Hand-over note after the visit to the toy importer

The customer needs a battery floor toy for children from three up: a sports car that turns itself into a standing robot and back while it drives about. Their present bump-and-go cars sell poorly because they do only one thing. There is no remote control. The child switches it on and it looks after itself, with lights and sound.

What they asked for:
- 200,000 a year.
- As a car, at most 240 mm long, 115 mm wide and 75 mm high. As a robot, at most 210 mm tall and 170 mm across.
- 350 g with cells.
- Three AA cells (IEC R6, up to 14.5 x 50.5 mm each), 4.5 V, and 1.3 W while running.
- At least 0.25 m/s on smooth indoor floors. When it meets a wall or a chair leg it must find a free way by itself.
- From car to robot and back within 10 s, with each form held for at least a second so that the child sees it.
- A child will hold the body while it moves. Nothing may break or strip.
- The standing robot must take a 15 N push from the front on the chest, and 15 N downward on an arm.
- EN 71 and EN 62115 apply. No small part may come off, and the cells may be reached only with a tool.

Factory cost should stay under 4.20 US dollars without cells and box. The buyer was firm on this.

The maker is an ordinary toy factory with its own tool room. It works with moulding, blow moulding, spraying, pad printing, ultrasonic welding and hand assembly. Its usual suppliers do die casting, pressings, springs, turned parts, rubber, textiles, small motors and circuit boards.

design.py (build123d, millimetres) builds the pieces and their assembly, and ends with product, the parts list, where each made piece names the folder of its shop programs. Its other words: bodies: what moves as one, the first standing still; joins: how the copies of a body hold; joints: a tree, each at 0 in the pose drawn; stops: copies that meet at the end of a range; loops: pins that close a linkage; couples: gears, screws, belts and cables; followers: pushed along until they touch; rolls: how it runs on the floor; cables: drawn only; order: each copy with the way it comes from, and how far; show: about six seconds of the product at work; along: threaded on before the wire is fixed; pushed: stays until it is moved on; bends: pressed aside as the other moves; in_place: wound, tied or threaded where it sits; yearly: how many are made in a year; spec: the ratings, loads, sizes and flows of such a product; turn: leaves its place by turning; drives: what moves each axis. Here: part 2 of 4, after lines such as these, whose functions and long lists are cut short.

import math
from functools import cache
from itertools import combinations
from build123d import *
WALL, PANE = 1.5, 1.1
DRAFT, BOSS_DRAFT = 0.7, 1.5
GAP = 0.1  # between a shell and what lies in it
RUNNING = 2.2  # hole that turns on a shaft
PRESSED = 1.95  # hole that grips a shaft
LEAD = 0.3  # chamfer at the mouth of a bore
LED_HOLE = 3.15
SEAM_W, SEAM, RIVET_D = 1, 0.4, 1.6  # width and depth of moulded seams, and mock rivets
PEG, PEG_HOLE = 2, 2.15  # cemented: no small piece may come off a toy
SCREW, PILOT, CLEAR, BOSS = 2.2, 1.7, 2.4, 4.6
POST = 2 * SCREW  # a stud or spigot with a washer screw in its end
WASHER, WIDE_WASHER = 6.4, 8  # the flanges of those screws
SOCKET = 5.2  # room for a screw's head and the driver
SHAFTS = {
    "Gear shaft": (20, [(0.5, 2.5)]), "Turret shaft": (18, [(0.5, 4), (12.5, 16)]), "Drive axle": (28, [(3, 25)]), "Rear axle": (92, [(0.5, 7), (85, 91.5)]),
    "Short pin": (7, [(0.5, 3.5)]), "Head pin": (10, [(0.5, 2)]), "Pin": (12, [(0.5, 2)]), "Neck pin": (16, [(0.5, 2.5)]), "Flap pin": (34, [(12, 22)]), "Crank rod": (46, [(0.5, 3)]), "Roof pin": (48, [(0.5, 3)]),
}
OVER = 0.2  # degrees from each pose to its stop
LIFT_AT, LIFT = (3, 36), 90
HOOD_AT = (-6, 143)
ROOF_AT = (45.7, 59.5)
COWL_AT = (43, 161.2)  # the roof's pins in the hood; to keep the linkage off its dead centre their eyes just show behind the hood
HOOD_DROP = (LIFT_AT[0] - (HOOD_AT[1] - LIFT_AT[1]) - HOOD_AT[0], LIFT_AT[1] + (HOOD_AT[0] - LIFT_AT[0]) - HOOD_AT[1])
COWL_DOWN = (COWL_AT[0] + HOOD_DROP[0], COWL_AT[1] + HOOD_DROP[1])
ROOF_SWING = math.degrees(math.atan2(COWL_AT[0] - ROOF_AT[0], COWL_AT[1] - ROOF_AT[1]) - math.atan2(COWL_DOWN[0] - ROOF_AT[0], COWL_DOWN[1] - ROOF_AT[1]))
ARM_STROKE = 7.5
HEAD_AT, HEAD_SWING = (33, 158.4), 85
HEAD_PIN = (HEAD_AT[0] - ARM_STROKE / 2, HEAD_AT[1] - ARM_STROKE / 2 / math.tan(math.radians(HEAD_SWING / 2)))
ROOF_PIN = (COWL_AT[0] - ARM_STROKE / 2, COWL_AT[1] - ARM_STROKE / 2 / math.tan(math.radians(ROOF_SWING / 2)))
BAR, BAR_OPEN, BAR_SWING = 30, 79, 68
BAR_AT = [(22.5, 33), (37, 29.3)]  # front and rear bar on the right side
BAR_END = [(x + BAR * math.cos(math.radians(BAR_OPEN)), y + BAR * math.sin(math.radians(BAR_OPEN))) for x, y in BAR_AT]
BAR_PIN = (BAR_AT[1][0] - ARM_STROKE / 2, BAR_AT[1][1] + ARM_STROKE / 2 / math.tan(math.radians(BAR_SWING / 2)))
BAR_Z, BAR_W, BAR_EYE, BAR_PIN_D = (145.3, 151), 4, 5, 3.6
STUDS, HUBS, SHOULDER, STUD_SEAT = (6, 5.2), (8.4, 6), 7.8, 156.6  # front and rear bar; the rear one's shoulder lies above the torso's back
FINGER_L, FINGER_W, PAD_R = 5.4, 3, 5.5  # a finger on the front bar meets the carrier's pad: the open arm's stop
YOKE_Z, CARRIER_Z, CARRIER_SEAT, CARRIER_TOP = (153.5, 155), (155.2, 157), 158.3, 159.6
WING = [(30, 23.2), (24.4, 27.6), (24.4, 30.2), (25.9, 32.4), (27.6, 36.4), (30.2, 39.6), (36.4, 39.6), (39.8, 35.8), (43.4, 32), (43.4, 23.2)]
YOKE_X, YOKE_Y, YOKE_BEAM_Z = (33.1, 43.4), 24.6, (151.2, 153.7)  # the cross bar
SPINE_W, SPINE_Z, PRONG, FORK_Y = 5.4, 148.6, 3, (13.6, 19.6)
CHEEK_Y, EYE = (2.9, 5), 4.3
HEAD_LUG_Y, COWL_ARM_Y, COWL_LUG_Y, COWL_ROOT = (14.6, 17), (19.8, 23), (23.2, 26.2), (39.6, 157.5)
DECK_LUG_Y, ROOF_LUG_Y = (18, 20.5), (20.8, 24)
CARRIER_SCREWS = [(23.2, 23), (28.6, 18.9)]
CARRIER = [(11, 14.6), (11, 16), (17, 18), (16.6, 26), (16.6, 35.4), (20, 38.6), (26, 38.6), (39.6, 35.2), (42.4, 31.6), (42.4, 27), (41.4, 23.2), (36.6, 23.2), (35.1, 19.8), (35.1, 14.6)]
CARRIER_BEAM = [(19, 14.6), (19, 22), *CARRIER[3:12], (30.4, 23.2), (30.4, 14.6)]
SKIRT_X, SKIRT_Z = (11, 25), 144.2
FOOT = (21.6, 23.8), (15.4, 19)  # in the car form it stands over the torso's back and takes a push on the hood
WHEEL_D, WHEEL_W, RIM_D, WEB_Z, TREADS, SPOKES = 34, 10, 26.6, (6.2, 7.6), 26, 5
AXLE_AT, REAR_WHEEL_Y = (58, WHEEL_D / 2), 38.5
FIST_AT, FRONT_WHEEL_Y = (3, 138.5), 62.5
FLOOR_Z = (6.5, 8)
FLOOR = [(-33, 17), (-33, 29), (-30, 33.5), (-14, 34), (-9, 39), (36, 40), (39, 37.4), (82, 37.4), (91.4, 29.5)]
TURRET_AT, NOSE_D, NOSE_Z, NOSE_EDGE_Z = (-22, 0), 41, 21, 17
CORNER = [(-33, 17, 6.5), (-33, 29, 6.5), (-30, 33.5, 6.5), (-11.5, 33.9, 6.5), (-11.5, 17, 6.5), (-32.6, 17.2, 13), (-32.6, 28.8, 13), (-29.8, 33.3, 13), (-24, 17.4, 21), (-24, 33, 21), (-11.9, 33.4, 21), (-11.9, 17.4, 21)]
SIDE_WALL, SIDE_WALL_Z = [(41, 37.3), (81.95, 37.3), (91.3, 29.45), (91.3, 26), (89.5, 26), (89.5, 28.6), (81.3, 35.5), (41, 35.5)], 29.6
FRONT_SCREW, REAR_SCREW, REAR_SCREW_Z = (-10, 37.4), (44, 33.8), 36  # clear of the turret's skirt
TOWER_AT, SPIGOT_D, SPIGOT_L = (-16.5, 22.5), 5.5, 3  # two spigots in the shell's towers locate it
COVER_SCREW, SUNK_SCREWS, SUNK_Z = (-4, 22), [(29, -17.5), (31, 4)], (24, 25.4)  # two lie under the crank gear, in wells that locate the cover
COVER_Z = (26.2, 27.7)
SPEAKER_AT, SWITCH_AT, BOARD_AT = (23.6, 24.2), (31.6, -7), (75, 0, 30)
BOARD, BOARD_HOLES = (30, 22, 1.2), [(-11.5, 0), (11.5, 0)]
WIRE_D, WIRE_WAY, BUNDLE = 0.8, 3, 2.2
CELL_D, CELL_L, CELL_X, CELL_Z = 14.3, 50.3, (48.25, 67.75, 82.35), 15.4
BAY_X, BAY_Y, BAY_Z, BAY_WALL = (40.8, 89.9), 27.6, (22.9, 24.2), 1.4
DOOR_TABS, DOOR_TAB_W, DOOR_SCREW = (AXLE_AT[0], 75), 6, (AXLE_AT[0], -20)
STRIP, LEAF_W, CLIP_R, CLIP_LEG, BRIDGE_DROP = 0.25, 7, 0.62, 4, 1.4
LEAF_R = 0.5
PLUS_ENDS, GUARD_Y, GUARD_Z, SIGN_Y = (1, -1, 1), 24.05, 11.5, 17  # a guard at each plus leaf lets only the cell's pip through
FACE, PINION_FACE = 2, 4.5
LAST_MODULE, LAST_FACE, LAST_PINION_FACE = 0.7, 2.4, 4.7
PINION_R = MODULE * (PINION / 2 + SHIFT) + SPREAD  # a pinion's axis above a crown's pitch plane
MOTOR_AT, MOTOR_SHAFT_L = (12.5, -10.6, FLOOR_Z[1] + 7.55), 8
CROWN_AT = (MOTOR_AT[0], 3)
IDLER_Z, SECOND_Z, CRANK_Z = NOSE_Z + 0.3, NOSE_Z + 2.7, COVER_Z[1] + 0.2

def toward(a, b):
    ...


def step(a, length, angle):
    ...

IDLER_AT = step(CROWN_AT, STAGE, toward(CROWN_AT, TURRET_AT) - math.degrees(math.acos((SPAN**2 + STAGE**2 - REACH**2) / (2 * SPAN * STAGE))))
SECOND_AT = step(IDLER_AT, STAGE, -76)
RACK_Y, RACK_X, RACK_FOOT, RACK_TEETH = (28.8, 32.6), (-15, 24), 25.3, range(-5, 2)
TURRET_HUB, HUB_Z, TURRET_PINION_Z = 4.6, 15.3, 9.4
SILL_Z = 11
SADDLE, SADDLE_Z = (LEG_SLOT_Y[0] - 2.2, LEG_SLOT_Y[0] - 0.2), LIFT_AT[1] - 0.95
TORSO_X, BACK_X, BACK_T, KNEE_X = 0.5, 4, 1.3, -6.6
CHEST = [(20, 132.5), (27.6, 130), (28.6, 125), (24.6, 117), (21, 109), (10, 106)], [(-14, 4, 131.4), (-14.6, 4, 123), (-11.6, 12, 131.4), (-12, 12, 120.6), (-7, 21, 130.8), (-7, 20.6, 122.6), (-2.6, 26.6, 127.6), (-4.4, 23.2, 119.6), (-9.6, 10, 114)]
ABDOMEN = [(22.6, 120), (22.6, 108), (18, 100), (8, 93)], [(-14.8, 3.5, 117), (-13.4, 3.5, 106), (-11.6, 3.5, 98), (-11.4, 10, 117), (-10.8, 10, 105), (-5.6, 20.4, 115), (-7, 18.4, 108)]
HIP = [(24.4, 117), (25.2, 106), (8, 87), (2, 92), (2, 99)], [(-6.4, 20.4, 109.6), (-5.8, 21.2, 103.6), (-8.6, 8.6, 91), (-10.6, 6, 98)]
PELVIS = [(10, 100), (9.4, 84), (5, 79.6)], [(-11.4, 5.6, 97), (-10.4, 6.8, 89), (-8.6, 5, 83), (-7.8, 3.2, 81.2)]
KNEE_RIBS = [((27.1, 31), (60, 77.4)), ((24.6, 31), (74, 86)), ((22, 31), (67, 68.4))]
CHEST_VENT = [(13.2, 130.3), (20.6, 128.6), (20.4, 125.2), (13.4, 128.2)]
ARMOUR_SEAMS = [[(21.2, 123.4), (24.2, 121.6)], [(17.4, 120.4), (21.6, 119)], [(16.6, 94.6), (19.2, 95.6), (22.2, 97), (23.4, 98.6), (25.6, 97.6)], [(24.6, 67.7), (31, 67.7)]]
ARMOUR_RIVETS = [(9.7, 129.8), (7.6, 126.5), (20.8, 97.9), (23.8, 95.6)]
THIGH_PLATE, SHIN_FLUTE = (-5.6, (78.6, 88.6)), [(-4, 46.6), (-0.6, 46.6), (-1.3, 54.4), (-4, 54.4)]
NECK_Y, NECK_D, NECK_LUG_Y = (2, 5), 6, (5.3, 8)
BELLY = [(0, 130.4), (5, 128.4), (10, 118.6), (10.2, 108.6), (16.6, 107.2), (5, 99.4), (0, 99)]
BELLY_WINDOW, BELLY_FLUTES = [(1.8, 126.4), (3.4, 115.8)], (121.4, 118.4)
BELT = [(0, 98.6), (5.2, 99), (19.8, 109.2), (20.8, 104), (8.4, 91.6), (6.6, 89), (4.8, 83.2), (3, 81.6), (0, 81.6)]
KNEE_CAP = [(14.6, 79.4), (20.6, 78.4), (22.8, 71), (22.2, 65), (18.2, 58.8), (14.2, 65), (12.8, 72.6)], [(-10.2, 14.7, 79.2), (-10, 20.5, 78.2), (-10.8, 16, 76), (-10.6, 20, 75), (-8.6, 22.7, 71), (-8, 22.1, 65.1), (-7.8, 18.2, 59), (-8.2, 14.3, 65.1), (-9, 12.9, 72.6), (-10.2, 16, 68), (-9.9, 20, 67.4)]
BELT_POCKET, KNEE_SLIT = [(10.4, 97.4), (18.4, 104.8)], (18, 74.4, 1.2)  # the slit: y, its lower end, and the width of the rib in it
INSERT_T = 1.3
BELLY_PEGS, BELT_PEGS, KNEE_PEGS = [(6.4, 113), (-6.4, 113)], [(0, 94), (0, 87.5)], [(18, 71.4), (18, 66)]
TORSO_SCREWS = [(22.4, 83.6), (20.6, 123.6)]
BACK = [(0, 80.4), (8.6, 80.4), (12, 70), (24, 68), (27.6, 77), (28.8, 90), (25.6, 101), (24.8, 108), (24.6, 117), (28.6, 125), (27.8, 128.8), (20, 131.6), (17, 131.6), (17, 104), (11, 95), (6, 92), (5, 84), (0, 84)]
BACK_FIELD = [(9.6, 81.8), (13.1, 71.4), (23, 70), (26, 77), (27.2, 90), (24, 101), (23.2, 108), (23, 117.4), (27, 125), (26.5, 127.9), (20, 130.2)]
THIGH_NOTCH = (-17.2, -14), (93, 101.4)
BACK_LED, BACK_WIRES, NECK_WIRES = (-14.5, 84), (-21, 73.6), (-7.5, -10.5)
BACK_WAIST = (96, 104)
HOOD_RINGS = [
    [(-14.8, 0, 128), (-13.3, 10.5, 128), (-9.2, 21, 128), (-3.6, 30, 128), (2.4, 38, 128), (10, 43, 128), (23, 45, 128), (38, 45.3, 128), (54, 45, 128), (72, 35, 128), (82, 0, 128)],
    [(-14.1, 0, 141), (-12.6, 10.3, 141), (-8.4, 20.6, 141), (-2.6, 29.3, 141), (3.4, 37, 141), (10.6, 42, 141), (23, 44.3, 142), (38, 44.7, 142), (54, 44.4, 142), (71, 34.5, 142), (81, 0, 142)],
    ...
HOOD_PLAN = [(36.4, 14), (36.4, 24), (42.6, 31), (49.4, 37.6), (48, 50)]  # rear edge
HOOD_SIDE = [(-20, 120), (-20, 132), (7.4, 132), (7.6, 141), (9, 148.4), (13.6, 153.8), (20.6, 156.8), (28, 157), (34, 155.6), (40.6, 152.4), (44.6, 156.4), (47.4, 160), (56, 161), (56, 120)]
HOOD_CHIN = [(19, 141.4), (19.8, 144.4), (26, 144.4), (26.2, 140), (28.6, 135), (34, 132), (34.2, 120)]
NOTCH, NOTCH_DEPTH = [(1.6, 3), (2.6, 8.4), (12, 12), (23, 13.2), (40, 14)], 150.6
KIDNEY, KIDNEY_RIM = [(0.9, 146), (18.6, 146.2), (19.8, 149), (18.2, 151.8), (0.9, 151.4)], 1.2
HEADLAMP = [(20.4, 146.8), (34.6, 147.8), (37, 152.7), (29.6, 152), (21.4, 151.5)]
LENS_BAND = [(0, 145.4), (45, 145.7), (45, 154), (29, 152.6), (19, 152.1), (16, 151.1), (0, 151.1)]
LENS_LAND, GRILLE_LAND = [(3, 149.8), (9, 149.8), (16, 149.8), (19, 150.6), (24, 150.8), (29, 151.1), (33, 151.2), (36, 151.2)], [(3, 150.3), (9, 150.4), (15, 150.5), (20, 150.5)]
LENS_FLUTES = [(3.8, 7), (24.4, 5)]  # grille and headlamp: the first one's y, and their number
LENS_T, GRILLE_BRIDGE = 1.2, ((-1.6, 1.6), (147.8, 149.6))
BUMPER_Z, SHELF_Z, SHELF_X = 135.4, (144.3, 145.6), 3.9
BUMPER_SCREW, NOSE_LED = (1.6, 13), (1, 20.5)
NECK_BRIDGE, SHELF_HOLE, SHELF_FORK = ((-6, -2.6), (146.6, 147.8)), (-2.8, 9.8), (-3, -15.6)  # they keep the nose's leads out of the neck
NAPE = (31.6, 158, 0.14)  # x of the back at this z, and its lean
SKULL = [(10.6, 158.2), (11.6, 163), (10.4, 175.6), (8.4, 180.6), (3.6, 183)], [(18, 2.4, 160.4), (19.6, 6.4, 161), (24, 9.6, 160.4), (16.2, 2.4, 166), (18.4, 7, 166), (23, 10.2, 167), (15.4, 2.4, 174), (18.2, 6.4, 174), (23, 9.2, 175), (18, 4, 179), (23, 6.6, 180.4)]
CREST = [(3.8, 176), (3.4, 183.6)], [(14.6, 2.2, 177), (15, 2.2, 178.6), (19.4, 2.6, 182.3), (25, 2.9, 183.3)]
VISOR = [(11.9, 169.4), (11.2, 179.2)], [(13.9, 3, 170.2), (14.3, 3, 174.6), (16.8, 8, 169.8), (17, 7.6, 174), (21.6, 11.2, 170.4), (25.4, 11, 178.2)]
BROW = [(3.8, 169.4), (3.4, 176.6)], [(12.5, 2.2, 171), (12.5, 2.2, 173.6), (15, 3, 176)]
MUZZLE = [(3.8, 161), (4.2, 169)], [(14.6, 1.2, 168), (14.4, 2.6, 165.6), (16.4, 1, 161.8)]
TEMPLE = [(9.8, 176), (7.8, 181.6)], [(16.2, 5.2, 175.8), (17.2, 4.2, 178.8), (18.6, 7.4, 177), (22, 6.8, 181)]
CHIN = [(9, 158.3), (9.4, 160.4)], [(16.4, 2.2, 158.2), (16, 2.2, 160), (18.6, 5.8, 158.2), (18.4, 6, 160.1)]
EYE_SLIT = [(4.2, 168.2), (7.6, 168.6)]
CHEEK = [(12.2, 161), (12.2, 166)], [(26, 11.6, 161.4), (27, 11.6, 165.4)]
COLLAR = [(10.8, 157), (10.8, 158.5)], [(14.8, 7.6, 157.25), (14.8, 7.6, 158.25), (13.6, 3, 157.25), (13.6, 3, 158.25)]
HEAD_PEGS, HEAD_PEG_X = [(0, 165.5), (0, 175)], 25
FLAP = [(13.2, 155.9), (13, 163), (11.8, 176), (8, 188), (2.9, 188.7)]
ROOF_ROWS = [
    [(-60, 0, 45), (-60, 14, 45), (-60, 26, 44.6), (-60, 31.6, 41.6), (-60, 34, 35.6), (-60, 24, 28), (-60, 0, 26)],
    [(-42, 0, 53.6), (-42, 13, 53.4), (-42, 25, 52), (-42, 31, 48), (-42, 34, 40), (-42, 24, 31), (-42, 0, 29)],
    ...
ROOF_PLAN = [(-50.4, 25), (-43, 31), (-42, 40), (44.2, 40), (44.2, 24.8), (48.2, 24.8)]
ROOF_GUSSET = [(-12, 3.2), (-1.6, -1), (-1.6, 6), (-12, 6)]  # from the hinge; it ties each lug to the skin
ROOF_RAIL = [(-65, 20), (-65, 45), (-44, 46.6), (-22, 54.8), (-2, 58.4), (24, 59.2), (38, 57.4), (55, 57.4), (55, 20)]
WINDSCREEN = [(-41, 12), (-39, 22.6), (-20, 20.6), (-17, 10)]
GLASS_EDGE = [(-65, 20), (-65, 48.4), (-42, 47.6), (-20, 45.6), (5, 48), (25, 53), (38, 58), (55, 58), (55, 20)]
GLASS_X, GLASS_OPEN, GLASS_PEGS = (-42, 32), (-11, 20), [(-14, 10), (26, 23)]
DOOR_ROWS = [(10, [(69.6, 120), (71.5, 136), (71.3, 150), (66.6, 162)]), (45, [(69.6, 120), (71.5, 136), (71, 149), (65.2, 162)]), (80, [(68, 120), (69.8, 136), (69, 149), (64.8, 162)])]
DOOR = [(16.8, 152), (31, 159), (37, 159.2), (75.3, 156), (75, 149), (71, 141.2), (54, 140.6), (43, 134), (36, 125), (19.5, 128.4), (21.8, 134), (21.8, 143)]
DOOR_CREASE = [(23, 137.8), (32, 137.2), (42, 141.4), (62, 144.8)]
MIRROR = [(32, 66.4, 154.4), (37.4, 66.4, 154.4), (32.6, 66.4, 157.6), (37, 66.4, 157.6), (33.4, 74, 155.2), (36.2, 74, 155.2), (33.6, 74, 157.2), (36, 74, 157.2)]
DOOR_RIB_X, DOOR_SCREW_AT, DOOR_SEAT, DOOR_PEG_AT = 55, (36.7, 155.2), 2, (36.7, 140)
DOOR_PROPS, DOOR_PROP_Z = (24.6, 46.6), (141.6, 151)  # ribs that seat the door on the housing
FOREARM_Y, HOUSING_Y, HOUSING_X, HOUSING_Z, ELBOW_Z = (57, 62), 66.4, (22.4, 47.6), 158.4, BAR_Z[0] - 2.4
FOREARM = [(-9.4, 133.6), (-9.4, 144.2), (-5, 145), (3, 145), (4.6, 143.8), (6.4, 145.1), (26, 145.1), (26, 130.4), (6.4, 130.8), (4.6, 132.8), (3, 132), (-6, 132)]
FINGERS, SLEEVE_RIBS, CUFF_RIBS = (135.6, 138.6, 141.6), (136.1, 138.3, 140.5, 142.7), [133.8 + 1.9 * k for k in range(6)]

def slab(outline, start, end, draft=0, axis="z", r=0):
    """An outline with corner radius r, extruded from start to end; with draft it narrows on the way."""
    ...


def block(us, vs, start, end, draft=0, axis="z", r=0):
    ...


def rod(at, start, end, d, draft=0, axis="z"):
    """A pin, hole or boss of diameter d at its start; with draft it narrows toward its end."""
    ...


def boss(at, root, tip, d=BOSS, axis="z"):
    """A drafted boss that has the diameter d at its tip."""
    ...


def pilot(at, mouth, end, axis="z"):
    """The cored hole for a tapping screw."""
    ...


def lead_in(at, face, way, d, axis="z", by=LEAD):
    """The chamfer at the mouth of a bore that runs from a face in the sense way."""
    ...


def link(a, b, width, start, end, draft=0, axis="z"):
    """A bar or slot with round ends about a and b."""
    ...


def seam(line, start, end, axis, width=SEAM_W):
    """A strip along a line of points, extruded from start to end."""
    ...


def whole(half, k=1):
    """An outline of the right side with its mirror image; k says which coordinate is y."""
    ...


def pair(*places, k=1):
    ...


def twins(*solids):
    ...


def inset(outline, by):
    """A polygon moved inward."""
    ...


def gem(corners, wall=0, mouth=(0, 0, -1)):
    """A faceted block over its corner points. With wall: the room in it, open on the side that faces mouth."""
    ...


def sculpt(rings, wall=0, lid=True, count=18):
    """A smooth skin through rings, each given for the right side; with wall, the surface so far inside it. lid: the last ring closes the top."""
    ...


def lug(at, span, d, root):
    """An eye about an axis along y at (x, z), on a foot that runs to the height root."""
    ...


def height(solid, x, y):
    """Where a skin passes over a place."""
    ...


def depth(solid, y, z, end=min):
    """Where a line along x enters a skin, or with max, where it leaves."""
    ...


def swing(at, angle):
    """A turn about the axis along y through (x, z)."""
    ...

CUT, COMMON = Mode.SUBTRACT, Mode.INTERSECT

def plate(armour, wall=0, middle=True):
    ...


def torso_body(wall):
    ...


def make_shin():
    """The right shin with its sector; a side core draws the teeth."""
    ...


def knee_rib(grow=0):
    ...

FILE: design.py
def make_torso_front():
    with BuildPart() as torso:
        add(torso_body(0))
        # vents, seams and rivets of the armour, and the ribs that show through belly and knee caps
        add(twins(*(s - torso_body(SEAM) for s in [slab(CHEST_VENT, -20, -1, axis="x"), *(seam(line, -20, -1, "x") for line in ARMOUR_SEAMS)])), mode=CUT)
        proud = [block((24, 32), THIGH_PLATE[1], TORSO_X, THIGH_PLATE[0], DRAFT, "x"), *(rod(at, -20, -1, RIVET_D, axis="x") for at in ARMOUR_RIVETS)]
        add(twins(knee_rib(), *(s & torso_body(-SEAM) for s in proud)))
        add(slab(inset(whole(BELLY_WINDOW, 0), GAP), -11, -16, BOSS_DRAFT, "x") - [seam([(-4, z), (4, z)], -17, SEAM - 16, "x") for z in BELLY_FLUTES])
        add(twins(gem([(-10.4, 11, 115.6), (-10, 11, 111.4), (-5.4, 19.6, 113.6), (-6, 19, 110.4), (-11.9, 11.4, 114.4), (-11.7, 11.4, 112.4), (-7.2, 18.8, 112.8), (-7.5, 18.4, 111.2)])))
        add(torso_body(WALL), mode=CUT)
        add(twins(make_shin(), *(s for rib in KNEE_RIBS for s in (block(*rib, -9, TORSO_X, DRAFT, "x") & torso_body(WALL / 2)).solids())))
        # neck lugs; the wires' way out of the thigh, and out of the chest near the neck's axis
        add(twins(lug(HOOD_AT, NECK_Y, NECK_D, CHEST[1][0][2] - 0.2)))
        add([rod(HOOD_AT, -9, 9, RUNNING, axis="y"), lead_in(HOOD_AT, NECK_Y[1], -1, RUNNING, "y"), block(*THIGH_NOTCH, 2, -2.4, DRAFT, "x")], mode=CUT)
        add([rod(NECK_WIRES, 129, 135, BUNDLE), lead_in(NECK_WIRES, 132, -1, BUNDLE, by=0.8)], mode=CUT)
        add([boss(at, -12, TORSO_X, axis="x") & torso_body(WALL / 2) for at in pair(*TORSO_SCREWS, k=0)])
        add([rod(at, TORSO_X + 1, TORSO_X - 5.8, PILOT, axis="x") for at in pair(*TORSO_SCREWS, k=0)], mode=CUT)
        add([rod(at, -20, -4, PEG_HOLE, axis="x") for at in BELLY_PEGS + BELT_PEGS + pair(*KNEE_PEGS, k=0)], mode=CUT)
    return torso.part


def trim(cover, pegs):
    """An insert that lies on the torso's front and is cemented into it by pegs."""
    with BuildPart() as insert:
        add(cover)
        add(torso_body(0), mode=CUT)
        for y, z in pegs:
            x = depth(torso_body(0), y, z)
            add(rod((y, z), x - 0.8, x + 2.6, PEG, axis="x"))
    return insert.part


def make_belly():
    outline = slab(whole(BELLY, 0), -4, -20, DRAFT, "x") - slab(whole(BELLY_WINDOW, 0), -4, -20, axis="x")
    return trim(outline & (plate(CHEST, -INSERT_T) + plate(ABDOMEN, -INSERT_T)), BELLY_PEGS)


def make_belt():
    armour = [plate(ABDOMEN, -INSERT_T), plate(PELVIS, -INSERT_T), *twins(plate(HIP, -INSERT_T, False))]
    pockets = twins(seam(BELT_POCKET, -20, -3, "x", 2.2) - [plate(ABDOMEN, SEAM - INSERT_T), plate(HIP, SEAM - INSERT_T, False)])
    return trim((slab(whole(BELT, 0), -3, -20, DRAFT, "x") & (Part() + armour)) - pockets, BELT_PEGS)


@cache
def make_right_knee_cap():
    return trim(gem([(KNEE_X, y, z) for y, z in KNEE_CAP[0]] + KNEE_CAP[1]) - knee_rib(GAP), KNEE_PEGS)


def make_left_knee_cap():
    return mirror(make_right_knee_cap(), Plane.XZ)


def make_torso_back():
    outline, (z0, z1) = BACK[1:-1] + [(-y, z) for y, z in BACK[-2:0:-1]], BACK_WAIST
    with BuildPart() as back:
        add(slab(outline, TORSO_X, BACK_X, DRAFT, "x"))
        add(slab(whole(BACK_FIELD, 0), BACK_X + 1, TORSO_X + BACK_T, axis="x"), mode=CUT)
        add([rod(at, -1, 6, CLEAR, axis="x") for at in pair(*TORSO_SCREWS, k=0)] + [rod(BACK_LED, -1, 6, LED_HOLE, axis="x")], mode=CUT)
        add([rod(BACK_WIRES, -1, 6, WIRE_WAY, axis="x"), lead_in(BACK_WIRES, TORSO_X + BACK_T, -1, WIRE_WAY, "x", 0.5)], mode=CUT)  # the wires come in here
        add(slab([(BACK_X + 1, z0 - 4), (TORSO_X + BACK_T, z0), (TORSO_X + BACK_T, z1), (BACK_X + 1, z1 + 4)], -30, 30, axis="y"), mode=CUT)  # the waist, for the arms' shoulders
    return back.part


# ---- hood, nose and head
@cache
def hood_skin(wall):
    return sculpt(HOOD_RINGS, wall, count=22)


def hood_openings():
    """What is cut from below: the wheel arches, and the chin for the bumper."""
    return [slab(HOOD_SIDE, -55, 55, axis="y") - block((6, 60), (-30, 30), 133, 170), slab(whole(HOOD_CHIN, 0), -25, 6, axis="x")]


def nose_windows(grow=0, draft=0, lamps=True, grille=True):
    kidney = slab(inset(KIDNEY, -grow), -1, -20, draft, "x", 1.8 + grow)
    return twins(*[kidney] * grille, *[slab(inset(HEADLAMP, -grow), 17, -20, draft, "x")] * lamps)


def make_hood():
    with BuildPart() as hood:
        add(hood_skin(0))
        add(hood_skin(WALL), mode=CUT)
        # the wall round the head's opening, and the bosses for bumper and carrier
        well = slab(inset(whole(NOTCH[:3] + [(NOTCH[3][0] - 6, 12.6)]), -WALL + 0.1), 162, NOTCH_DEPTH, DRAFT)
        posts = [boss(at, 165, SHELF_Z[1]) for at in pair(BUMPER_SCREW)] + [boss(at, 165, CARRIER_SEAT, POST + 1.7) for at in pair(*CARRIER_SCREWS)]
        add([s & hood_skin(WALL / 2) for s in [well, *posts]] + [rod(at, CARRIER_SEAT, CARRIER_Z[0] + GAP, POST + 0.1, DRAFT) for at in pair(*CARRIER_SCREWS)])
        add([pilot(at, SHELF_Z[1], SHELF_Z[1] + 6) for at in pair(BUMPER_SCREW)] + [pilot(at, CARRIER_Z[0], CARRIER_Z[0] + 5) for at in pair(*CARRIER_SCREWS)], mode=CUT)
        add([slab(whole(NOTCH), 148, 170, DRAFT), slab(whole(HOOD_PLAN + [(90, 50)]), 120, 170)], mode=CUT)
        add(hood_openings(), mode=CUT)
        add(nose_windows(), mode=CUT)
    return hood.part


def land(wall, edge):
    """Blunts the feather edge where a level face runs out into the sloping skin: all behind the skin at these (y, z)."""
    return slab(whole([(depth(hood_skin(wall), y, z), y) for y, z in edge] + [(30, edge[-1][0])]), 148, 160)


def lens_end():
    """The lens stops short of the wheel arches."""
    return slab([(7.4, 140), (8.6, 148.4), (13.4, 154.2), (25, 154.2), (25, 140)], -55, 55, axis="y")


def make_nose_lens():
    with BuildPart() as lens:
        add(slab(whole(LENS_BAND, 0), 20, -20, DRAFT, "x"))
        add(hood_skin(WALL + 2 * GAP), mode=COMMON)
        add([s & hood_skin(0.2) for s in nose_windows(-GAP, DRAFT, grille=False)] + [s & hood_skin(-0.2) for s in nose_windows(-KIDNEY_RIM - 0.08, DRAFT, lamps=False)])
        add([hood_skin(WALL + 2 * GAP + LENS_T), lens_end(), land(WALL + 2 * GAP + LENS_T, LENS_LAND)], mode=CUT)
        flutes = Part() + [seam([(y + 2 * SEAM_W * k, z) for z in (146, 154)], -20, 15, "x") for y, count in LENS_FLUTES for k in range(count)]
        add(twins(flutes - hood_skin(SEAM + GAP)), mode=CUT)
    return lens.part


def make_grille():
    with BuildPart() as grille:
        add(nose_windows(-GAP, DRAFT, lamps=False))
        add([hood_skin(WALL - GAP), land(WALL - GAP, GRILLE_LAND)], mode=CUT)
        add(block(*GRILLE_BRIDGE, -20, -5, axis="x") - hood_skin(-GAP))
        add(hood_skin(-1.1), mode=COMMON)
        add(nose_windows(-KIDNEY_RIM, DRAFT, lamps=False), mode=CUT)
    return grille.part


def bumper_relief():
    """Room for the shoulders, when the torso lies down."""
    return slab([(-2, 130), (-2, BUMPER_Z), (SHELF_X, BUMPER_Z + 6), (10, BUMPER_Z + 6), (10, 130)], -40, 40, axis="y")


def make_bumper():
    with BuildPart() as bumper:
        add(block((-20, SHELF_X), (-27.6, 27.6), BUMPER_Z, SHELF_Z[1], DRAFT))
        add(hood_skin(WALL + 0.2), mode=COMMON)
        lip = [(y + way * 0.3, z - 0.3) for (y, z), way in zip(HOOD_CHIN[:4], (1, 1, -1, -1))] + [(HOOD_CHIN[4][0] - 0.6, BUMPER_Z)]
        add(slab(whole(lip, 0), -20, 0, axis="x") & hood_skin(-0.5))
        add(block((-20, 10), (-40, 40), 130, SHELF_Z[0]) & hood_skin(2 * WALL), mode=CUT)
        add(bumper_relief(), mode=CUT)
        add(twins(lug(HOOD_AT, NECK_LUG_Y, 5, SHELF_Z[1] - 0.2), rod(HOOD_AT, *NECK_LUG_Y, 5, axis="y")))
        add(block((HOOD_AT[0] - NECK_D / 2 - 0.6, 10), (-NECK_LUG_Y[0], NECK_LUG_Y[0]), 140, 150), mode=CUT)
        # a bridge with a lip takes the leads over the neck, and a fork grips them under the shelf
        ((x0, x1), (z0, z1)), (u, v), y = NECK_BRIDGE, SHELF_FORK, NECK_LUG_Y[0] + 1.3
        add([block((x0, x1), (-y, y), z0, z1), block((x1 - 1, x1), (-y, y), z1, z1 + 1.4), *twins(block((x0, x1), (NECK_LUG_Y[0], y), SHELF_Z[1] - 0.2, z0))])
        add([block((u + side * 1.35 - 0.6, u + side * 1.35 + 0.6), (v - 0.8, v + 0.8), SHELF_Z[0], SHELF_Z[0] - 2.8) for side in (1, -1)])
        add([rod(HOOD_AT, -9, 9, PRESSED, axis="y"), lead_in(HOOD_AT, NECK_LUG_Y[1], -1, PRESSED, "y"), rod(HOOD_AT, NECK_LUG_Y[1], 40, 2.8, axis="y")], mode=CUT)
        add([rod(at, 142, 150, CLEAR) for at in pair(BUMPER_SCREW)] + [rod(at, 142, 150, LED_HOLE) for at in pair(NOSE_LED)] + [rod(at, 142, 150, BUNDLE) for at in pair(SHELF_HOLE)], mode=CUT)
    return bumper.part


def helmet(armour, wall=0):
    x, z0, lean = NAPE
    return gem(whole([(x - lean * (z - z0), y, z) for y, z in armour[0]] + armour[1]), wall, (1, 0, lean))


def throat():
    return block((-CHEEK_Y[1] - 0.6, CHEEK_Y[1] + 0.6), (150, 161.4), 40, 22.4, DRAFT, "x")


def make_head():
    with BuildPart() as head:
        add([helmet(a) for a in (SKULL, CREST, TEMPLE, VISOR, BROW, MUZZLE, CHIN, CHEEK, COLLAR)])
        add([helmet(SKULL, WALL), throat()], mode=CUT)
        add([*twins(seam(EYE_SLIT, 10, 23, "x", 1.4) - helmet(SKULL, SEAM)), link((-0.9, 172.3), (0.9, 172.3), 1.6, 11, 13, axis="x")], mode=CUT)  # eyes and brow lamp
        add([boss(at, 15, HEAD_PEG_X, 3.4, "x") & helmet(SKULL, WALL / 2) for at in HEAD_PEGS] + [rod(at, HEAD_PEG_X, HEAD_PEG_X + 3.5, PEG, axis="x") for at in HEAD_PEGS])
    return head.part


@cache
def flap_skin(wall):
    return hood_skin(wall).moved(swing(HEAD_AT, HEAD_SWING))


def flap_cheeks():
    return twins(block(CHEEK_Y, (148, 164), HEAD_AT[0] + 3, HEAD_PIN[0] - 3, DRAFT, "x"))


def make_flap():
    with BuildPart() as flap:
        add(slab(whole(FLAP, 0), 20, 45, axis="x"))
        add(flap_skin(0), mode=COMMON)
        add(flap_skin(2), mode=CUT)
        add([boss(at, 40, HEAD_PEG_X, 4.2, "x") & flap_skin(1) for at in HEAD_PEGS])
        crank = link(HEAD_AT, HEAD_PIN, EYE, -9, 9, axis="y") + block((HEAD_AT[0], HEAD_AT[0] + 3), (FLAP[0][1], HEAD_AT[1] + EYE / 2), -9, 9, axis="y")
        add([crank & cheek for cheek in flap_cheeks()])
        add([rod(at, HEAD_PEG_X - 1, HEAD_PEG_X + 4.5, PEG_HOLE, axis="x") for at in HEAD_PEGS], mode=CUT)
        add([room for at in (HEAD_AT, HEAD_PIN) for room in (rod(at, -9, 9, PRESSED, axis="y"), lead_in(at, CHEEK_Y[1], -1, PRESSED, "y"))], mode=CUT)
    return flap.part


# ---- roof
@cache
def roof_skin(wall):
    return sculpt(ROOF_ROWS, wall, lid=False, count=10)


ROOF_UP = swing(ROOF_AT, ROOF_SWING)
ROOF_PIN_DOWN = (COWL_DOWN[0] + ARM_STROKE / 2, ROOF_PIN[1] + HOOD_DROP[1])


def roof_pin_way(end):
    """The notch in the rail through which the hinge pin goes in."""
    return block((ROOF_AT[0] - 1.4, ROOF_AT[0] + 4), (ROOF_AT[1] - 4, ROOF_AT[1] + 1.4), ROOF_LUG_Y[1], end, axis="y")


def make_roof():
    (x, z), (u, v), r = COWL_DOWN, ROOF_PIN_DOWN, EYE / 2
    with BuildPart() as roof:
        add(slab(whole(ROOF_PLAN), 30, 75))
        add(roof_skin(0), mode=COMMON)
        add([roof_skin(WALL), slab(ROOF_RAIL, -45, 45, axis="y"), slab(whole(WINDSCREEN), 40, 75, r=3), *twins(block((ROOF_AT[0] - 3.6, 55), (DECK_LUG_Y[0] - 0.3, ROOF_LUG_Y[0] - 0.1), 50, 70))], mode=CUT)
        # two arms with the eyes for the cowl pins and the crank rod, and the lugs of its own hinge; the eyes keep their whole wall round the pressed pins
        web = slab([(x - 0.2, z + 2.1), (u + r - 0.05, v), (u + r + 0.3, z + 1), (u + r + 3, z + 4), (u + r + 3, z + 8), (x + 4.6, z + 4.4)], 0, 26, axis="y")
        arm = link(COWL_DOWN, ROOF_PIN_DOWN, EYE, 0, 26, axis="y") + (web & roof_skin(0.3))
        arm &= block((x - 4, x + 12), COWL_ARM_Y, z + 7, v - 3, DRAFT)
        gusset = slab([(ROOF_AT[0] + along, ROOF_AT[1] + up) for along, up in ROOF_GUSSET], ROOF_LUG_Y[0] + 0.6, ROOF_LUG_Y[1] - 0.8, axis="y")
        add(twins(arm.solid(), *((s & roof_skin(0.3)).solid() for s in [gusset, lug(ROOF_AT, ROOF_LUG_Y, EYE + 0.3, 68)])))
        add([rod(ROOF_PIN_DOWN, -26, 26, PRESSED, axis="y"), rod(ROOF_AT, -25, 25, PRESSED, axis="y"), *twins(rod(COWL_DOWN, 15, 26, PRESSED, axis="y"), roof_pin_way(40))], mode=CUT)
        add(twins(*(lead_in(at, y, -1, PRESSED, "y") for at, y in ((COWL_DOWN, COWL_ARM_Y[1]), (ROOF_PIN_DOWN, COWL_ARM_Y[1]), (ROOF_AT, ROOF_LUG_Y[1])))), mode=CUT)
        add([rod(at, (h := height(roof_skin(WALL), *at)) + 0.7, h - 2.4, PEG) for at in pair(*GLASS_PEGS)])
    return roof.part


def make_glazing():
    with BuildPart() as glazing:
        add(block(GLASS_X, (-40, 40), 30, 75))
        add(roof_skin(WALL + 2 * GAP), mode=COMMON)
        add([roof_skin(WALL + 2 * GAP + PANE), slab(GLASS_EDGE, -45, 45, axis="y"), block((GLASS_OPEN[0], 60), (-GLASS_OPEN[1], GLASS_OPEN[1]), 50, 75, r=4)], mode=CUT)
        add([rod(at, 50, 75, PEG_HOLE) for at in pair(*GLASS_PEGS)], mode=CUT)
    return glazing.part


# ---- doors and forearms
@cache
def door_skin(wall):
    """All that lies inboard of the right door's face."""
    wires = []
    for x, curve in DOOR_ROWS:
        points = [Vector(x, y - wall, z) for y, z in curve]
        back = [points[-1], Vector(x, 45, curve[-1][1]), Vector(x, 45, curve[0][1]), points[0]]
        wires.append(Wire([Edge.make_spline(points), *(Edge.make_line(a, b) for a, b in zip(back, back[1:]))]))
    return Solid.make_loft(wires)


@cache
def make_right_door():
    with BuildPart() as door:
        add(slab(DOOR, 60, 75, axis="y", r=0.8))
        add(door_skin(0), mode=COMMON)
        add(gem(MIRROR))
        add([door_skin(WALL + 0.1), seam(DOOR_CREASE, 66, 75, "y") - door_skin(SEAM)], mode=CUT)
        ribs = [block((DOOR_RIB_X - 0.7, DOOR_RIB_X + 0.7), (142, 157.2), 72, 64, DRAFT, "y"), block((DOOR_RIB_X, DOOR_RIB_X + 7), (147, 155.4), 72, 67.2, DRAFT, "y")]
        ribs += [block((x - 0.55, x + 0.55), DOOR_PROP_Z, 72, HOUSING_Y, DRAFT, "y") for x in DOOR_PROPS]
        posts = [boss(DOOR_SCREW_AT, 72, FOREARM_Y[1], POST, "y"), boss(DOOR_PEG_AT, 72, HOUSING_Y, 3.6, "y")]
        add([s & door_skin(WALL / 2) for s in ribs + posts] + [rod(DOOR_PEG_AT, HOUSING_Y, HOUSING_Y - 2.5, PEG, axis="y")])
        add(rod(DOOR_SCREW_AT, 60, FOREARM_Y[1] + 5.1, PILOT, axis="y"), mode=CUT)
    return door.part


def make_left_door():
    return mirror(make_right_door(), Plane.XZ)


def forearm_hollow():
    return slab(inset(FOREARM[:3] + [(24, 145), (24, 131.8), FOREARM[-1]], 2), FOREARM_Y[1] + 0.1, FOREARM_Y[0] + 1.8, DRAFT, "y")


def housing_pocket():
    return block((BAR_END[0][0] + 2.1, DOOR_SCREW_AT[0] - 3.6), (BAR_Z[1] + 1.6, HOUSING_Z - 1.2), HOUSING_Y + 0.1, FOREARM_Y[0] + 2, DRAFT, "y")

@cache
def make_right_forearm():
    (y0, y1), (x0, x1) = FOREARM_Y, HOUSING_X
    with BuildPart() as arm:
        add(slab(FOREARM, y1, y0, DRAFT, "y"))
        add([block((FOREARM[0][0] - 1, -5), (z - 0.35, z + 0.35), y0 - 1, y0 + 0.6, axis="y") for z in FINGERS], mode=CUT)
        add([block((FOREARM[0][0] - 1, FOREARM[0][0] + 0.6), (z - 0.35, z + 0.35), y0 - 1, y1 - 2, axis="y") for z in FINGERS], mode=CUT)
        add([block((12, 20), (z - 0.55, z + 0.55), y0 + 0.1, y0 - 0.5, axis="y") for z in SLEEVE_RIBS] + [block((8.6, 11), (z - 0.45, z + 0.45), y0 + 0.1, y0 - SEAM, axis="y") for z in CUFF_RIBS])
        add(forearm_hollow(), mode=CUT)
        # the wheel's hub, between two curved windows
        add(rod(FIST_AT, y0 - 1, y0 + 3, 10.4, axis="y") - block((FIST_AT[0] - 3.2, FIST_AT[0] + 3.2), (130, 150), y0 - 2, y1, axis="y"), mode=CUT)
        add(rod(FIST_AT, y0 + 0.2, y1 - 0.2, 5.4, DRAFT, "y"))
        # housing for the bars' ends
        add(block((x0, x1), (DOOR_PEG_AT[1] - 3, BAR_Z[1] + 0.5), HOUSING_Y, HOUSING_Y - 1.4, axis="y"))
        add([block((x0, x1), (ELBOW_Z, BAR_Z[0] - 0.1), HOUSING_Y - 1, y0 - 0.8, DRAFT, "y"), slab([(x0 + 2.6, BAR_Z[1] + 0.1), (x1, BAR_Z[1] + 0.1), (x1, HOUSING_Z - 4), (x1 - 8, HOUSING_Z), (x0 + 6, HOUSING_Z), (x0 + 2.6, HOUSING_Z - 3.4)], HOUSING_Y - 0.7, y0 - 0.8, DRAFT, "y")])
        add([housing_pocket(), slab([(x0, y0 - 1), (x0 + 6.9, y0 - 1), (x0, y0 + 5.4)], BAR_Z[1], HOUSING_Z + 1)], mode=CUT)  # the bevel clears the arm slider
        add([block((x0, FOREARM[6][0]), (DOOR_PEG_AT[1] - 3, BAR_Z[0] - 1), HOUSING_Y - 1, y1 - 1, DRAFT, "y"), block((x0, x0 + 1.5), BAR_Z, HOUSING_Y - 1, y1 + 2, axis="y"), block((x1 - 1.5, x1), (BAR_Z[0] - 1, BAR_Z[1] + 1), HOUSING_Y - 1, y0, DRAFT, "y")])
        add([rod(DOOR_SCREW_AT, HOUSING_Y + 1, y1, POST + 0.5, DRAFT, "y"), rod(DOOR_SCREW_AT, y0 - 2, y1 - DOOR_SEAT, 4.6, DRAFT, "y"), rod(DOOR_SCREW_AT, y0, y1 + 1, CLEAR, axis="y"), rod(DOOR_PEG_AT, y1, 70, PEG_HOLE, axis="y")], mode=CUT)
        add([rod(FIST_AT, y0 - 1, y1 + 1, RUNNING, axis="y"), lead_in(FIST_AT, y0 + 0.1, 1, RUNNING, "y")], mode=CUT)
        add([room for at in BAR_END for room in (rod(at, ELBOW_Z - 0.6, ELBOW_Z + SHAFTS["Pin"][0] + GAP, PRESSED), lead_in(at, ELBOW_Z, 1, PRESSED))], mode=CUT)
    return arm.part


def make_left_forearm():
    return mirror(make_right_forearm(), Plane.XZ)


def bar_holes(stud):
    """The elbow's bore, the pilot in the stud, and the chamfer on the stud's end."""
    top = STUD_SEAT + GAP
    edge = rod((0, 0), top - LEAD, top + 1, stud + 1) - Solid.make_cone(stud / 2, stud / 2 - 2 * LEAD, 2 * LEAD, Plane.XY.offset(top - LEAD))
    return [rod((BAR, 0), 140, 160, RUNNING), lead_in((BAR, 0), BAR_Z[0], 1, RUNNING), pilot((0, 0), top, top - 5.2), edge]


def make_front_bar():
    """Along x from its stud; z as in the product. Its top is set down where the rear bar's lever passes over it."""
    (z0, z1), shoulder = BAR_Z, YOKE_Z[0] - GAP
    with BuildPart() as bar:
        add([link((0, 0), (BAR, 0), BAR_W, z1 - 0.2, z0, DRAFT), rod((0, 0), z1 - 0.2, z0, HUBS[0], DRAFT), rod((BAR, 0), z1 - 0.2, z0, BAR_EYE, DRAFT)])
        add([rod((BAR, 0), z1 - 0.2, z1, BAR_EYE), rod((0, 0), z1 - 0.2, shoulder, HUBS[0], DRAFT), rod((0, 0), shoulder, STUD_SEAT + GAP, STUDS[0] + 0.05, DRAFT)])
        add(block((0, FINGER_L), (-FINGER_W / 2, FINGER_W / 2), z1 - 0.2, CARRIER_Z[0] - GAP, DRAFT))
        add([*bar_holes(STUDS[0]), rod((0, 0), z0 - 1, z1 - 0.6, HUBS[0] - 4.4, DRAFT)], mode=CUT)
    return bar.part


def lever_end(side):
    return step((0, 0), math.dist(BAR_AT[1], BAR_PIN), side * (toward(BAR_AT[1], BAR_PIN) - BAR_OPEN))


def rear_bar(side):
    """The lever is a plate between shoulder, pin and bar."""
    (z0, z1), shoulder, end = BAR_Z, YOKE_Z[0] - GAP, lever_end(side)
    with BuildPart() as bar:
        add([link((0, 0), (BAR, 0), BAR_W, z1, z0, DRAFT), rod((0, 0), z1, z0, HUBS[1], DRAFT), rod((BAR, 0), z1, z0, BAR_EYE, DRAFT)])
        web = [(0, -side * BAR_W / 2), (10, -side * BAR_W / 2), (10, side * BAR_W / 2), end]
        add([rod((0, 0), z1, shoulder, SHOULDER, DRAFT), link((0, 0), end, BAR_PIN_D + 1.8, z1, shoulder, DRAFT), slab(web, z1, shoulder, DRAFT)])
        add([rod((0, 0), shoulder, STUD_SEAT + GAP, STUDS[1] + 0.05, DRAFT), rod(end, shoulder, YOKE_Z[1], BAR_PIN_D)])
        chamfer(bar.edges().filter_by(GeomType.CIRCLE).filter_by_position(Axis.Z, YOKE_Z[1] - 0.01, YOKE_Z[1] + 0.01), LEAD)
        add(bar_holes(STUDS[1]), mode=CUT)
    return bar.part


def make_right_rear_bar():
    return rear_bar(1)


def make_left_rear_bar():
    return rear_bar(-1)


@cache
def make_right_carrier():
    z0, z1 = CARRIER_Z
    y0, y1 = CARRIER[0][1], CARRIER[1][1]
    front = BAR_AT[0]
    with BuildPart() as carrier:
        # a plate, the beam that bears the arm, and a rib that props the beam against the hood
        add([slab(CARRIER, z0, z1, DRAFT), slab(inset(CARRIER_BEAM, GAP), z1, CARRIER_TOP, DRAFT), block((19.3, 24), (y0 + 0.2, y1 + 0.2), CARRIER_TOP, 162, DRAFT)])
        add(hood_skin(WALL + 0.15), mode=COMMON)
        add([block(SKIRT_X, (y0, y1), z0, SKIRT_Z, DRAFT), block(*FOOT, z0, LIFT_AT[1] - LIFT_AT[0] + TORSO_X + BACK_T - HOOD_DROP[1] + 3 * GAP, DRAFT)])
        add([lug(HEAD_AT, HEAD_LUG_Y, 4, z0), link(COWL_ROOT, COWL_AT, 4.6, COWL_LUG_Y[0] + GAP, COWL_LUG_Y[1], axis="y")])
        # the pad lengthens the front stud's bearing, and its end is the stop for that bar's finger
        face = step(front, FINGER_W / 2, BAR_OPEN + OVER + 90)
        add(rod(front, z0, YOKE_Z[0], 2 * PAD_R) & slab([face, step(face, 9, BAR_OPEN + OVER), (10, 42), (10, 24), (front[0] + 1.4, 24), (front[0] + 1.4, front[1] - 2)], 150, 160))
        add([rod(at, 165, STUD_SEAT, WIDE_WASHER + 0.6, DRAFT) for at in BAR_AT] + [link(*CARRIER_SCREWS, POST + 2.2, 165, CARRIER_SEAT)], mode=CUT)
        add(block((HEAD_AT[0] - 1.4, HEAD_AT[0] + 1.4), (HEAD_LUG_Y[1], 40), 165, z1, DRAFT), mode=CUT)  # the flap pin's way in
        add([rod(HEAD_AT, 12, 18, RUNNING, axis="y"), lead_in(HEAD_AT, HEAD_LUG_Y[0], 1, RUNNING, "y"), rod(COWL_AT, 20, 28, RUNNING, axis="y"), lead_in(COWL_AT, COWL_LUG_Y[1], -1, RUNNING, "y")], mode=CUT)
        add([room for at, d, z in zip(BAR_AT, STUDS, (YOKE_Z[0], z0)) for room in (rod(at, 150, 160, d + 0.2), lead_in(at, z, 1, d + 0.2))], mode=CUT)
        add([rod(at, 160, z0, POST + 0.4, DRAFT) for at in CARRIER_SCREWS], mode=CUT)
    return carrier.part


def make_left_carrier():
    return mirror(make_right_carrier(), Plane.XZ)


def fork_notch(at, pin, span):
    """The slot for a crank's pin, which dips as the crank about at passes the vertical."""
    (x, z), r, floor = pin, RUNNING / 2, at[1] - math.dist(at, pin) - 1.25
    side = [(r, floor), (r, z + 0.9), (r + 0.5, z + 1.4), (r + 0.5, z + 3)]
    return slab([(x + w, h) for w, h in side] + [(x - w, h) for w, h in side[::-1]], *span, axis="y", r=0.4)


def make_arm_slider():
    (z0, z1), (x, y), reach = YOKE_Z, BAR_AT[1], RUNNING / 2 + PRONG
    with BuildPart() as slider:
        add([block(YOKE_X, (-YOKE_Y, YOKE_Y), *YOKE_BEAM_Z), *twins(slab(WING, z0, z1))])
        # a fork for the head's crank, and two for the roof's rod
        add(block((HEAD_PIN[0] - reach, YOKE_X[0] + 2), (-SPINE_W / 2, SPINE_W / 2), YOKE_BEAM_Z[0], SPINE_Z, DRAFT))
        add(block((HEAD_PIN[0] - reach, HEAD_PIN[0] + reach), (-SPINE_W / 2, SPINE_W / 2), YOKE_BEAM_Z[0], HEAD_PIN[1] + 1.3, DRAFT))
        add(twins(block((ROOF_PIN[0] - reach + 0.3, YOKE_X[1]), FORK_Y, YOKE_BEAM_Z[1], ROOF_PIN[1] + 1.3, DRAFT)))
        add([fork_notch(HEAD_AT, HEAD_PIN, (-3, 3)), fork_notch(COWL_AT, ROOF_PIN, (-20, 20))], mode=CUT)
        # slots for the rear bars' studs and pins
        add(twins(link((x - ARM_STROKE - 0.2, y), (x + 0.2, y), STUDS[1] + 0.2, 150, 160), link((BAR_PIN[0], BAR_PIN[1] - 0.3), (BAR_PIN[0], BAR_PIN[1] + 1.3), BAR_PIN_D + 0.2, 150, 160)), mode=CUT)
    return slider.part


# ---- road wheels: axis z, the inner side on z = 0
def make_road_wheel():
    r, rim, (w0, w1) = WHEEL_D / 2, RIM_D / 2, WEB_Z
    with BuildPart() as wheel:
        with BuildSketch(Plane.XZ):
            Polygon((PRESSED / 2, -0.4), (2.3, -0.4), (2.45, w0), (r - 2.7, w0), (r - 2.5, 0), (r - 1.2, 0), (r - 0.1, 1.6), (r, WHEEL_W / 2), (r - 0.1, WHEEL_W - 1.4), (r - 1.2, WHEEL_W), (rim + GAP, WHEEL_W), (rim + GAP, w1), (PRESSED / 2, w1), align=None)
        revolve(axis=Axis.Z)
        grooves = [block((r - 0.6, r + 1), (-0.6, 0.6), -0.1, 2.9), block((r - 0.6, r + 1), (-0.6, 0.6), WHEEL_W + 0.1, WHEEL_W - 2.9)]
        with PolarLocations(0, TREADS):
            add(grooves, mode=CUT)
        add(lead_in((0, 0), -0.4, 1, PRESSED), mode=CUT)
    return wheel.part


def make_wheel_face():
    rim, z = RIM_D / 2, WEB_Z[1]
    with BuildPart() as face:
        with BuildSketch(Plane.XZ):
            Polygon((0, z + 0.6), (2, z + 0.6), (2, z), (rim, z), (rim, z + 2.2), (rim - 1.2, z + 2.2), (rim - 1.6, z + 1.7), (3.4, z + 1.5), (2.6, z + 2.2), (0, z + 2.3), align=None)
        revolve(axis=Axis.Z)
        with BuildSketch(Plane.XY.offset(z - 1)):
            with PolarLocations(0, SPOKES):
                Polygon((4.6, 0), (10.8, -3.6), (11.4, 0), (10.8, 3.6), align=None)
            with PolarLocations(8.6, SPOKES, start_angle=180 / SPOKES):
                SlotOverall(5.4, 1.2)
        extrude(amount=5, mode=CUT)
    return face.part


# ---- chassis, gear cover and battery bay
def nose(wall=0):
    """The round nose, which is the turret's well; with wall, the room in it."""
    r, lean = NOSE_D / 2 - wall, (NOSE_EDGE_Z - FLOOR_Z[0]) * math.tan(math.radians(2 * DRAFT))
    foot = FLOOR_Z[0] - bool(wall)
    section = [(0, foot), (r + lean, foot), (r, NOSE_EDGE_Z - 0.4 * wall), (r - 3.5 + 0.5 * wall, NOSE_Z - wall), (0, NOSE_Z - wall)]
    return Solid.revolve(Face(Wire.make_polygon([(x, 0, z) for x, z in section])), 360, Axis.Z).moved(Pos(*TURRET_AT))


def bay(wall=0):
    """The battery bay; with wall, the room in it."""
    grow = BAY_WALL - wall
    return block((BAY_X[0] - grow, BAY_X[1] + grow), (-BAY_Y - grow, BAY_Y + grow), FLOOR_Z[0] - bool(wall), BAY_Z[1] - wall * (BAY_Z[1] - BAY_Z[0]) / BAY_WALL, DRAFT)


def trough(grow=0):
    """The rear axle's way across the bay, open above."""
    x, z = AXLE_AT
    return block((x - 1.3 - grow, x + 1.3 + grow), (-BAY_Y - 2, BAY_Y + 2), BAY_Z[1] + (0 if grow else 0.5), z - 1.3 - grow, DRAFT)


def tab_notches():
    return [block((x - DOOR_TAB_W / 2 - 0.3, x + DOOR_TAB_W / 2 + 0.3), (BAY_Y - 1, BAY_Y + BAY_WALL + 0.1), FLOOR_Z[0] - 1, FLOOR_Z[1] + 1.7) for x in DOOR_TABS]


def pip_guard(x, side):
    """Two ribs that stop a cell's flat end short of the plus leaf, and a lintel that holds the leaf back."""
    ribs = [block(sorted((x + k * (LEAF_W / 2 + 0.3), x + k * (LEAF_W / 2 + 1.8))), (GUARD_Y - 0.08, BAY_Y + 1), BAY_Z[0] + 0.2, GUARD_Z, DRAFT) for k in (1, -1)]
    lintel = block((x - LEAF_W / 2 - 1, x + LEAF_W / 2 + 1), (GUARD_Y - 0.03, GUARD_Y + 0.9), BAY_Z[0] + 0.2, BAY_Z[0] - 1.2)
    return [s if side > 0 else s.mirror(Plane.XZ) for s in (*ribs, lintel)]


def polarity(x, side):
    """Plus and minus, sunk into the bay's roof."""
    strokes = [(side * SIGN_Y, 2.5, 0.6), (side * SIGN_Y, 0.6, 2.5), (-side * SIGN_Y, 2.5, 0.6)]
    return [block((x - u, x + u), (y - v, y + v), BAY_Z[0] - 1, BAY_Z[0] + 0.3) for y, u, v in strokes]


BAY_FACE = BAY_Y - (BAY_Z[0] - 2 - FLOOR_Z[0] + 1) * math.tan(math.radians(DRAFT)) + 0.07  # the contacts' inner jaws: they are drawn a little closer than the wall that they grip


def make_chassis():
    z0, z1 = FLOOR_Z
    mx, my, mz = MOTOR_AT
    with BuildPart() as chassis:
        add(slab(whole(FLOOR), z0, z1))
        add(slab(whole(FLOOR), z1, SILL_Z + 2, DRAFT) - slab(inset(whole(FLOOR), 1.2), SILL_Z + 2.1, z1, DRAFT))
        add([nose(), bay(), *twins(gem(CORNER))])
        add(twins(slab(SIDE_WALL, z1, SIDE_WALL_Z, DRAFT)))
        add([rod(at, z1, REAR_SCREW_Z, SOCKET + 2, DRAFT) for at in pair(REAR_SCREW)] + [rod(at, z0, SILL_Z, SOCKET + 2.2, DRAFT) for at in pair(FRONT_SCREW)])
        add([rod(at, SILL_Z + 3, SILL_Z, BOSS + 0.8) for at in pair(FRONT_SCREW)], mode=CUT)
        spigots = [rod(at, NOSE_Z, NOSE_Z + SPIGOT_L, SPIGOT_D, DRAFT) for at in pair(TOWER_AT)]
        add([rod(at, z1, NOSE_Z, SOCKET + 2.8, DRAFT) for at in pair(TOWER_AT)] + [s.chamfer(0.5, None, s.edges().sort_by(Axis.Z)[-1:]) for s in spigots])
        # posts for the gear cover, the gears' shafts and the board
        add([boss(at, z1, top) for at, top in COVER_POSTS] + [rod(SECOND_AT, z1, SECOND_Z - 0.1, 4.2, DRAFT), boss(CROWN_AT, z1, CROWN_FOOT - 0.1, 5)])
        add([boss((BOARD_AT[0] + x, BOARD_AT[1] + y), BAY_Z[1], BOARD_AT[2]) for x, y in BOARD_HOLES])
        # the motor's cradle, rails under the racks, and props under the lift's bearings
        add([block((mx + side * 10.1 - 1.4 * (side < 0), mx + side * 10.1 + 1.4 * (side > 0)), (my - 26.4, my + 1.3), z1, mz + 2, DRAFT) for side in (1, -1)])
        add([block((mx - 11, mx + 11), (my + 0.05, my + 1.35), z1, mz, DRAFT), block((mx - 11, mx + 11), (my - 26.4, my - 25.05), z1, mz - 3.4, DRAFT)])
        add([rod((mx, mz), my - 1, my + 2, 6.2, axis="y")], mode=CUT)
        add(twins(block((0.6, 2.4), (SADDLE[1], RACK_Y[1]), z1, RACK_FOOT - 0.15, DRAFT), block((-3, 2.4), (SADDLE[0] + 0.2, SADDLE[1] + 0.5), z1, COVER_Z[0], DRAFT)))
        # seats for speaker and switch
        add(rod(SPEAKER_AT, z1, z1 + 2.2, 30.6))
        add([rod(SPEAKER_AT, z1 + 0.6, z1 + 3, 28.2), rod(SPEAKER_AT, z1 - 0.3, z1 + 3, 24)], mode=CUT)
        with Locations((*SPEAKER_AT, z1)):
            for radius, count in ((0, 1), (4.4, 6), (8.8, 12)):
                with PolarLocations(radius, count):
                    Hole(1.3, 2)
        sx, sy = SWITCH_AT
        add(block((sx - 7.7, sx + 7.7), (sy - 4.8, sy + 4.8), z1, z1 + 3))
        add([block((sx - 6.45, sx + 6.45), (sy - 3.55, sy + 3.55), z1, z1 + 4), block((sx - 4.5, sx + 4.5), (sy - 2, sy + 2), z0 - 1, z1 + 1)], mode=CUT)
        # rooms open below
        walls = [rod(TURRET_AT, NOSE_Z, 0, NOSE_D + 1.4, DRAFT), *(rod(at, NOSE_Z, 0, SOCKET + 2.9, DRAFT) for at in pair(TOWER_AT))]
        add([nose(WALL), bay(BAY_WALL), *tab_notches(), *(room - walls for room in twins(gem(CORNER, WALL)))], mode=CUT)
        add([rod(at, z0, top - 8, 3.2, DRAFT) for at, top in COVER_POSTS], mode=CUT)
        add([rod(at, z0, top - WALL, SOCKET, DRAFT) for screw, top in SHELL_SCREWS for at in pair(screw)], mode=CUT)
        add([room for at in pair(TOWER_AT) for room in (rod(at, z0 - 1, NOSE_Z - WALL, SOCKET + 0.2, DRAFT), rod(at, z0, NOSE_Z + SPIGOT_L - 1.2, SPIGOT_D - 2.4, DRAFT))], mode=CUT)
        add([boss(TURRET_AT, NOSE_Z - 1, HUB_Z + 0.05, TURRET_HUB + 2.8), boss(IDLER_AT, NOSE_Z, NOSE_Z - 3.6, 4.4), rod(IDLER_AT, NOSE_Z - 1, IDLER_Z - 0.1, 4.4)])
        add([trough(1.25) & bay(BAY_WALL / 2), boss(DOOR_SCREW, AXLE_AT[1] - 2, z1, 4.2)])
        add([s for x, side in zip(CELL_X, PLUS_ENDS) for s in pip_guard(x, side)])
        add([trough(), *(s for x, side in zip(CELL_X, PLUS_ENDS) for s in polarity(x, side))], mode=CUT)
        windows = [block((x - LEAF_W / 2 - 0.3, x + LEAF_W / 2 + 0.3), (BAY_FACE - 2 * (LEAF_R + STRIP) - 0.15, BAY_FACE - 0.08), BAY_Z[0] - 1, BAY_Z[1] + 1) for x in CELL_X]
        add(twins(*windows), mode=CUT)
        # holes
        add([rod(TURRET_AT, 10, 25, TURRET_HUB + 0.15), lead_in(TURRET_AT, HUB_Z + 0.05, 1, TURRET_HUB + 0.15), lead_in(AXLE_AT, SIDE_WALL[0][1] - GAP, -1, RUNNING, "y"), rod(AXLE_AT, 33, 40, RUNNING, axis="y"), rod(AXLE_AT, -33, -40, RUNNING, axis="y")], mode=CUT)
        add([rod(at, z0, 40, CLEAR) for at in pair(FRONT_SCREW, REAR_SCREW)] + [pilot(at, top, top - 6.5) for at, top in COVER_POSTS], mode=CUT)
        add([rod((BOARD_AT[0] + x, BOARD_AT[1] + y), BOARD_AT[2], BAY_Z[1] - 0.1, PILOT) for x, y in BOARD_HOLES] + [rod(DOOR_SCREW, z0, z1 + 6, PILOT)], mode=CUT)
        add([room for (at, foot), gear in zip(SHAFT_FEET, (CROWN_FOOT, IDLER_Z, SECOND_Z)) for room in (rod(at, 30, foot, PRESSED), lead_in(at, gear - GAP, -1, PRESSED))], mode=CUT)
    return chassis.part


CROWN_PLANE = MOTOR_AT[2] - PINION_R
CROWN_FOOT = CROWN_PLANE - 2.1
SHAFT_FEET = [(CROWN_AT, 7.6), (IDLER_AT, 18.4), (SECOND_AT, 19.7)]
COVER_POSTS = [(COVER_SCREW, COVER_Z[0]), *((at, SUNK_Z[0]) for at in SUNK_SCREWS)]
SHELL_SCREWS = [(FRONT_SCREW, SILL_Z), (REAR_SCREW, REAR_SCREW_Z)]
CRANK_POST, CRANK_POST_Z = 6, CRANK_Z + 3.5


def pinion_caps():
    """Caps over the two pinions that stand up through the gear cover: place, ceiling, width inside."""
    return [(IDLER_AT, IDLER_Z + FACE + PINION_FACE + 0.2, 7.3), (SECOND_AT, SECOND_Z + FACE + LAST_PINION_FACE + 0.2, 9.8)]


def wells():
    return [rod(at, CRANK_Z + 1, SUNK_Z[1], SOCKET, DRAFT) for at in SUNK_SCREWS]
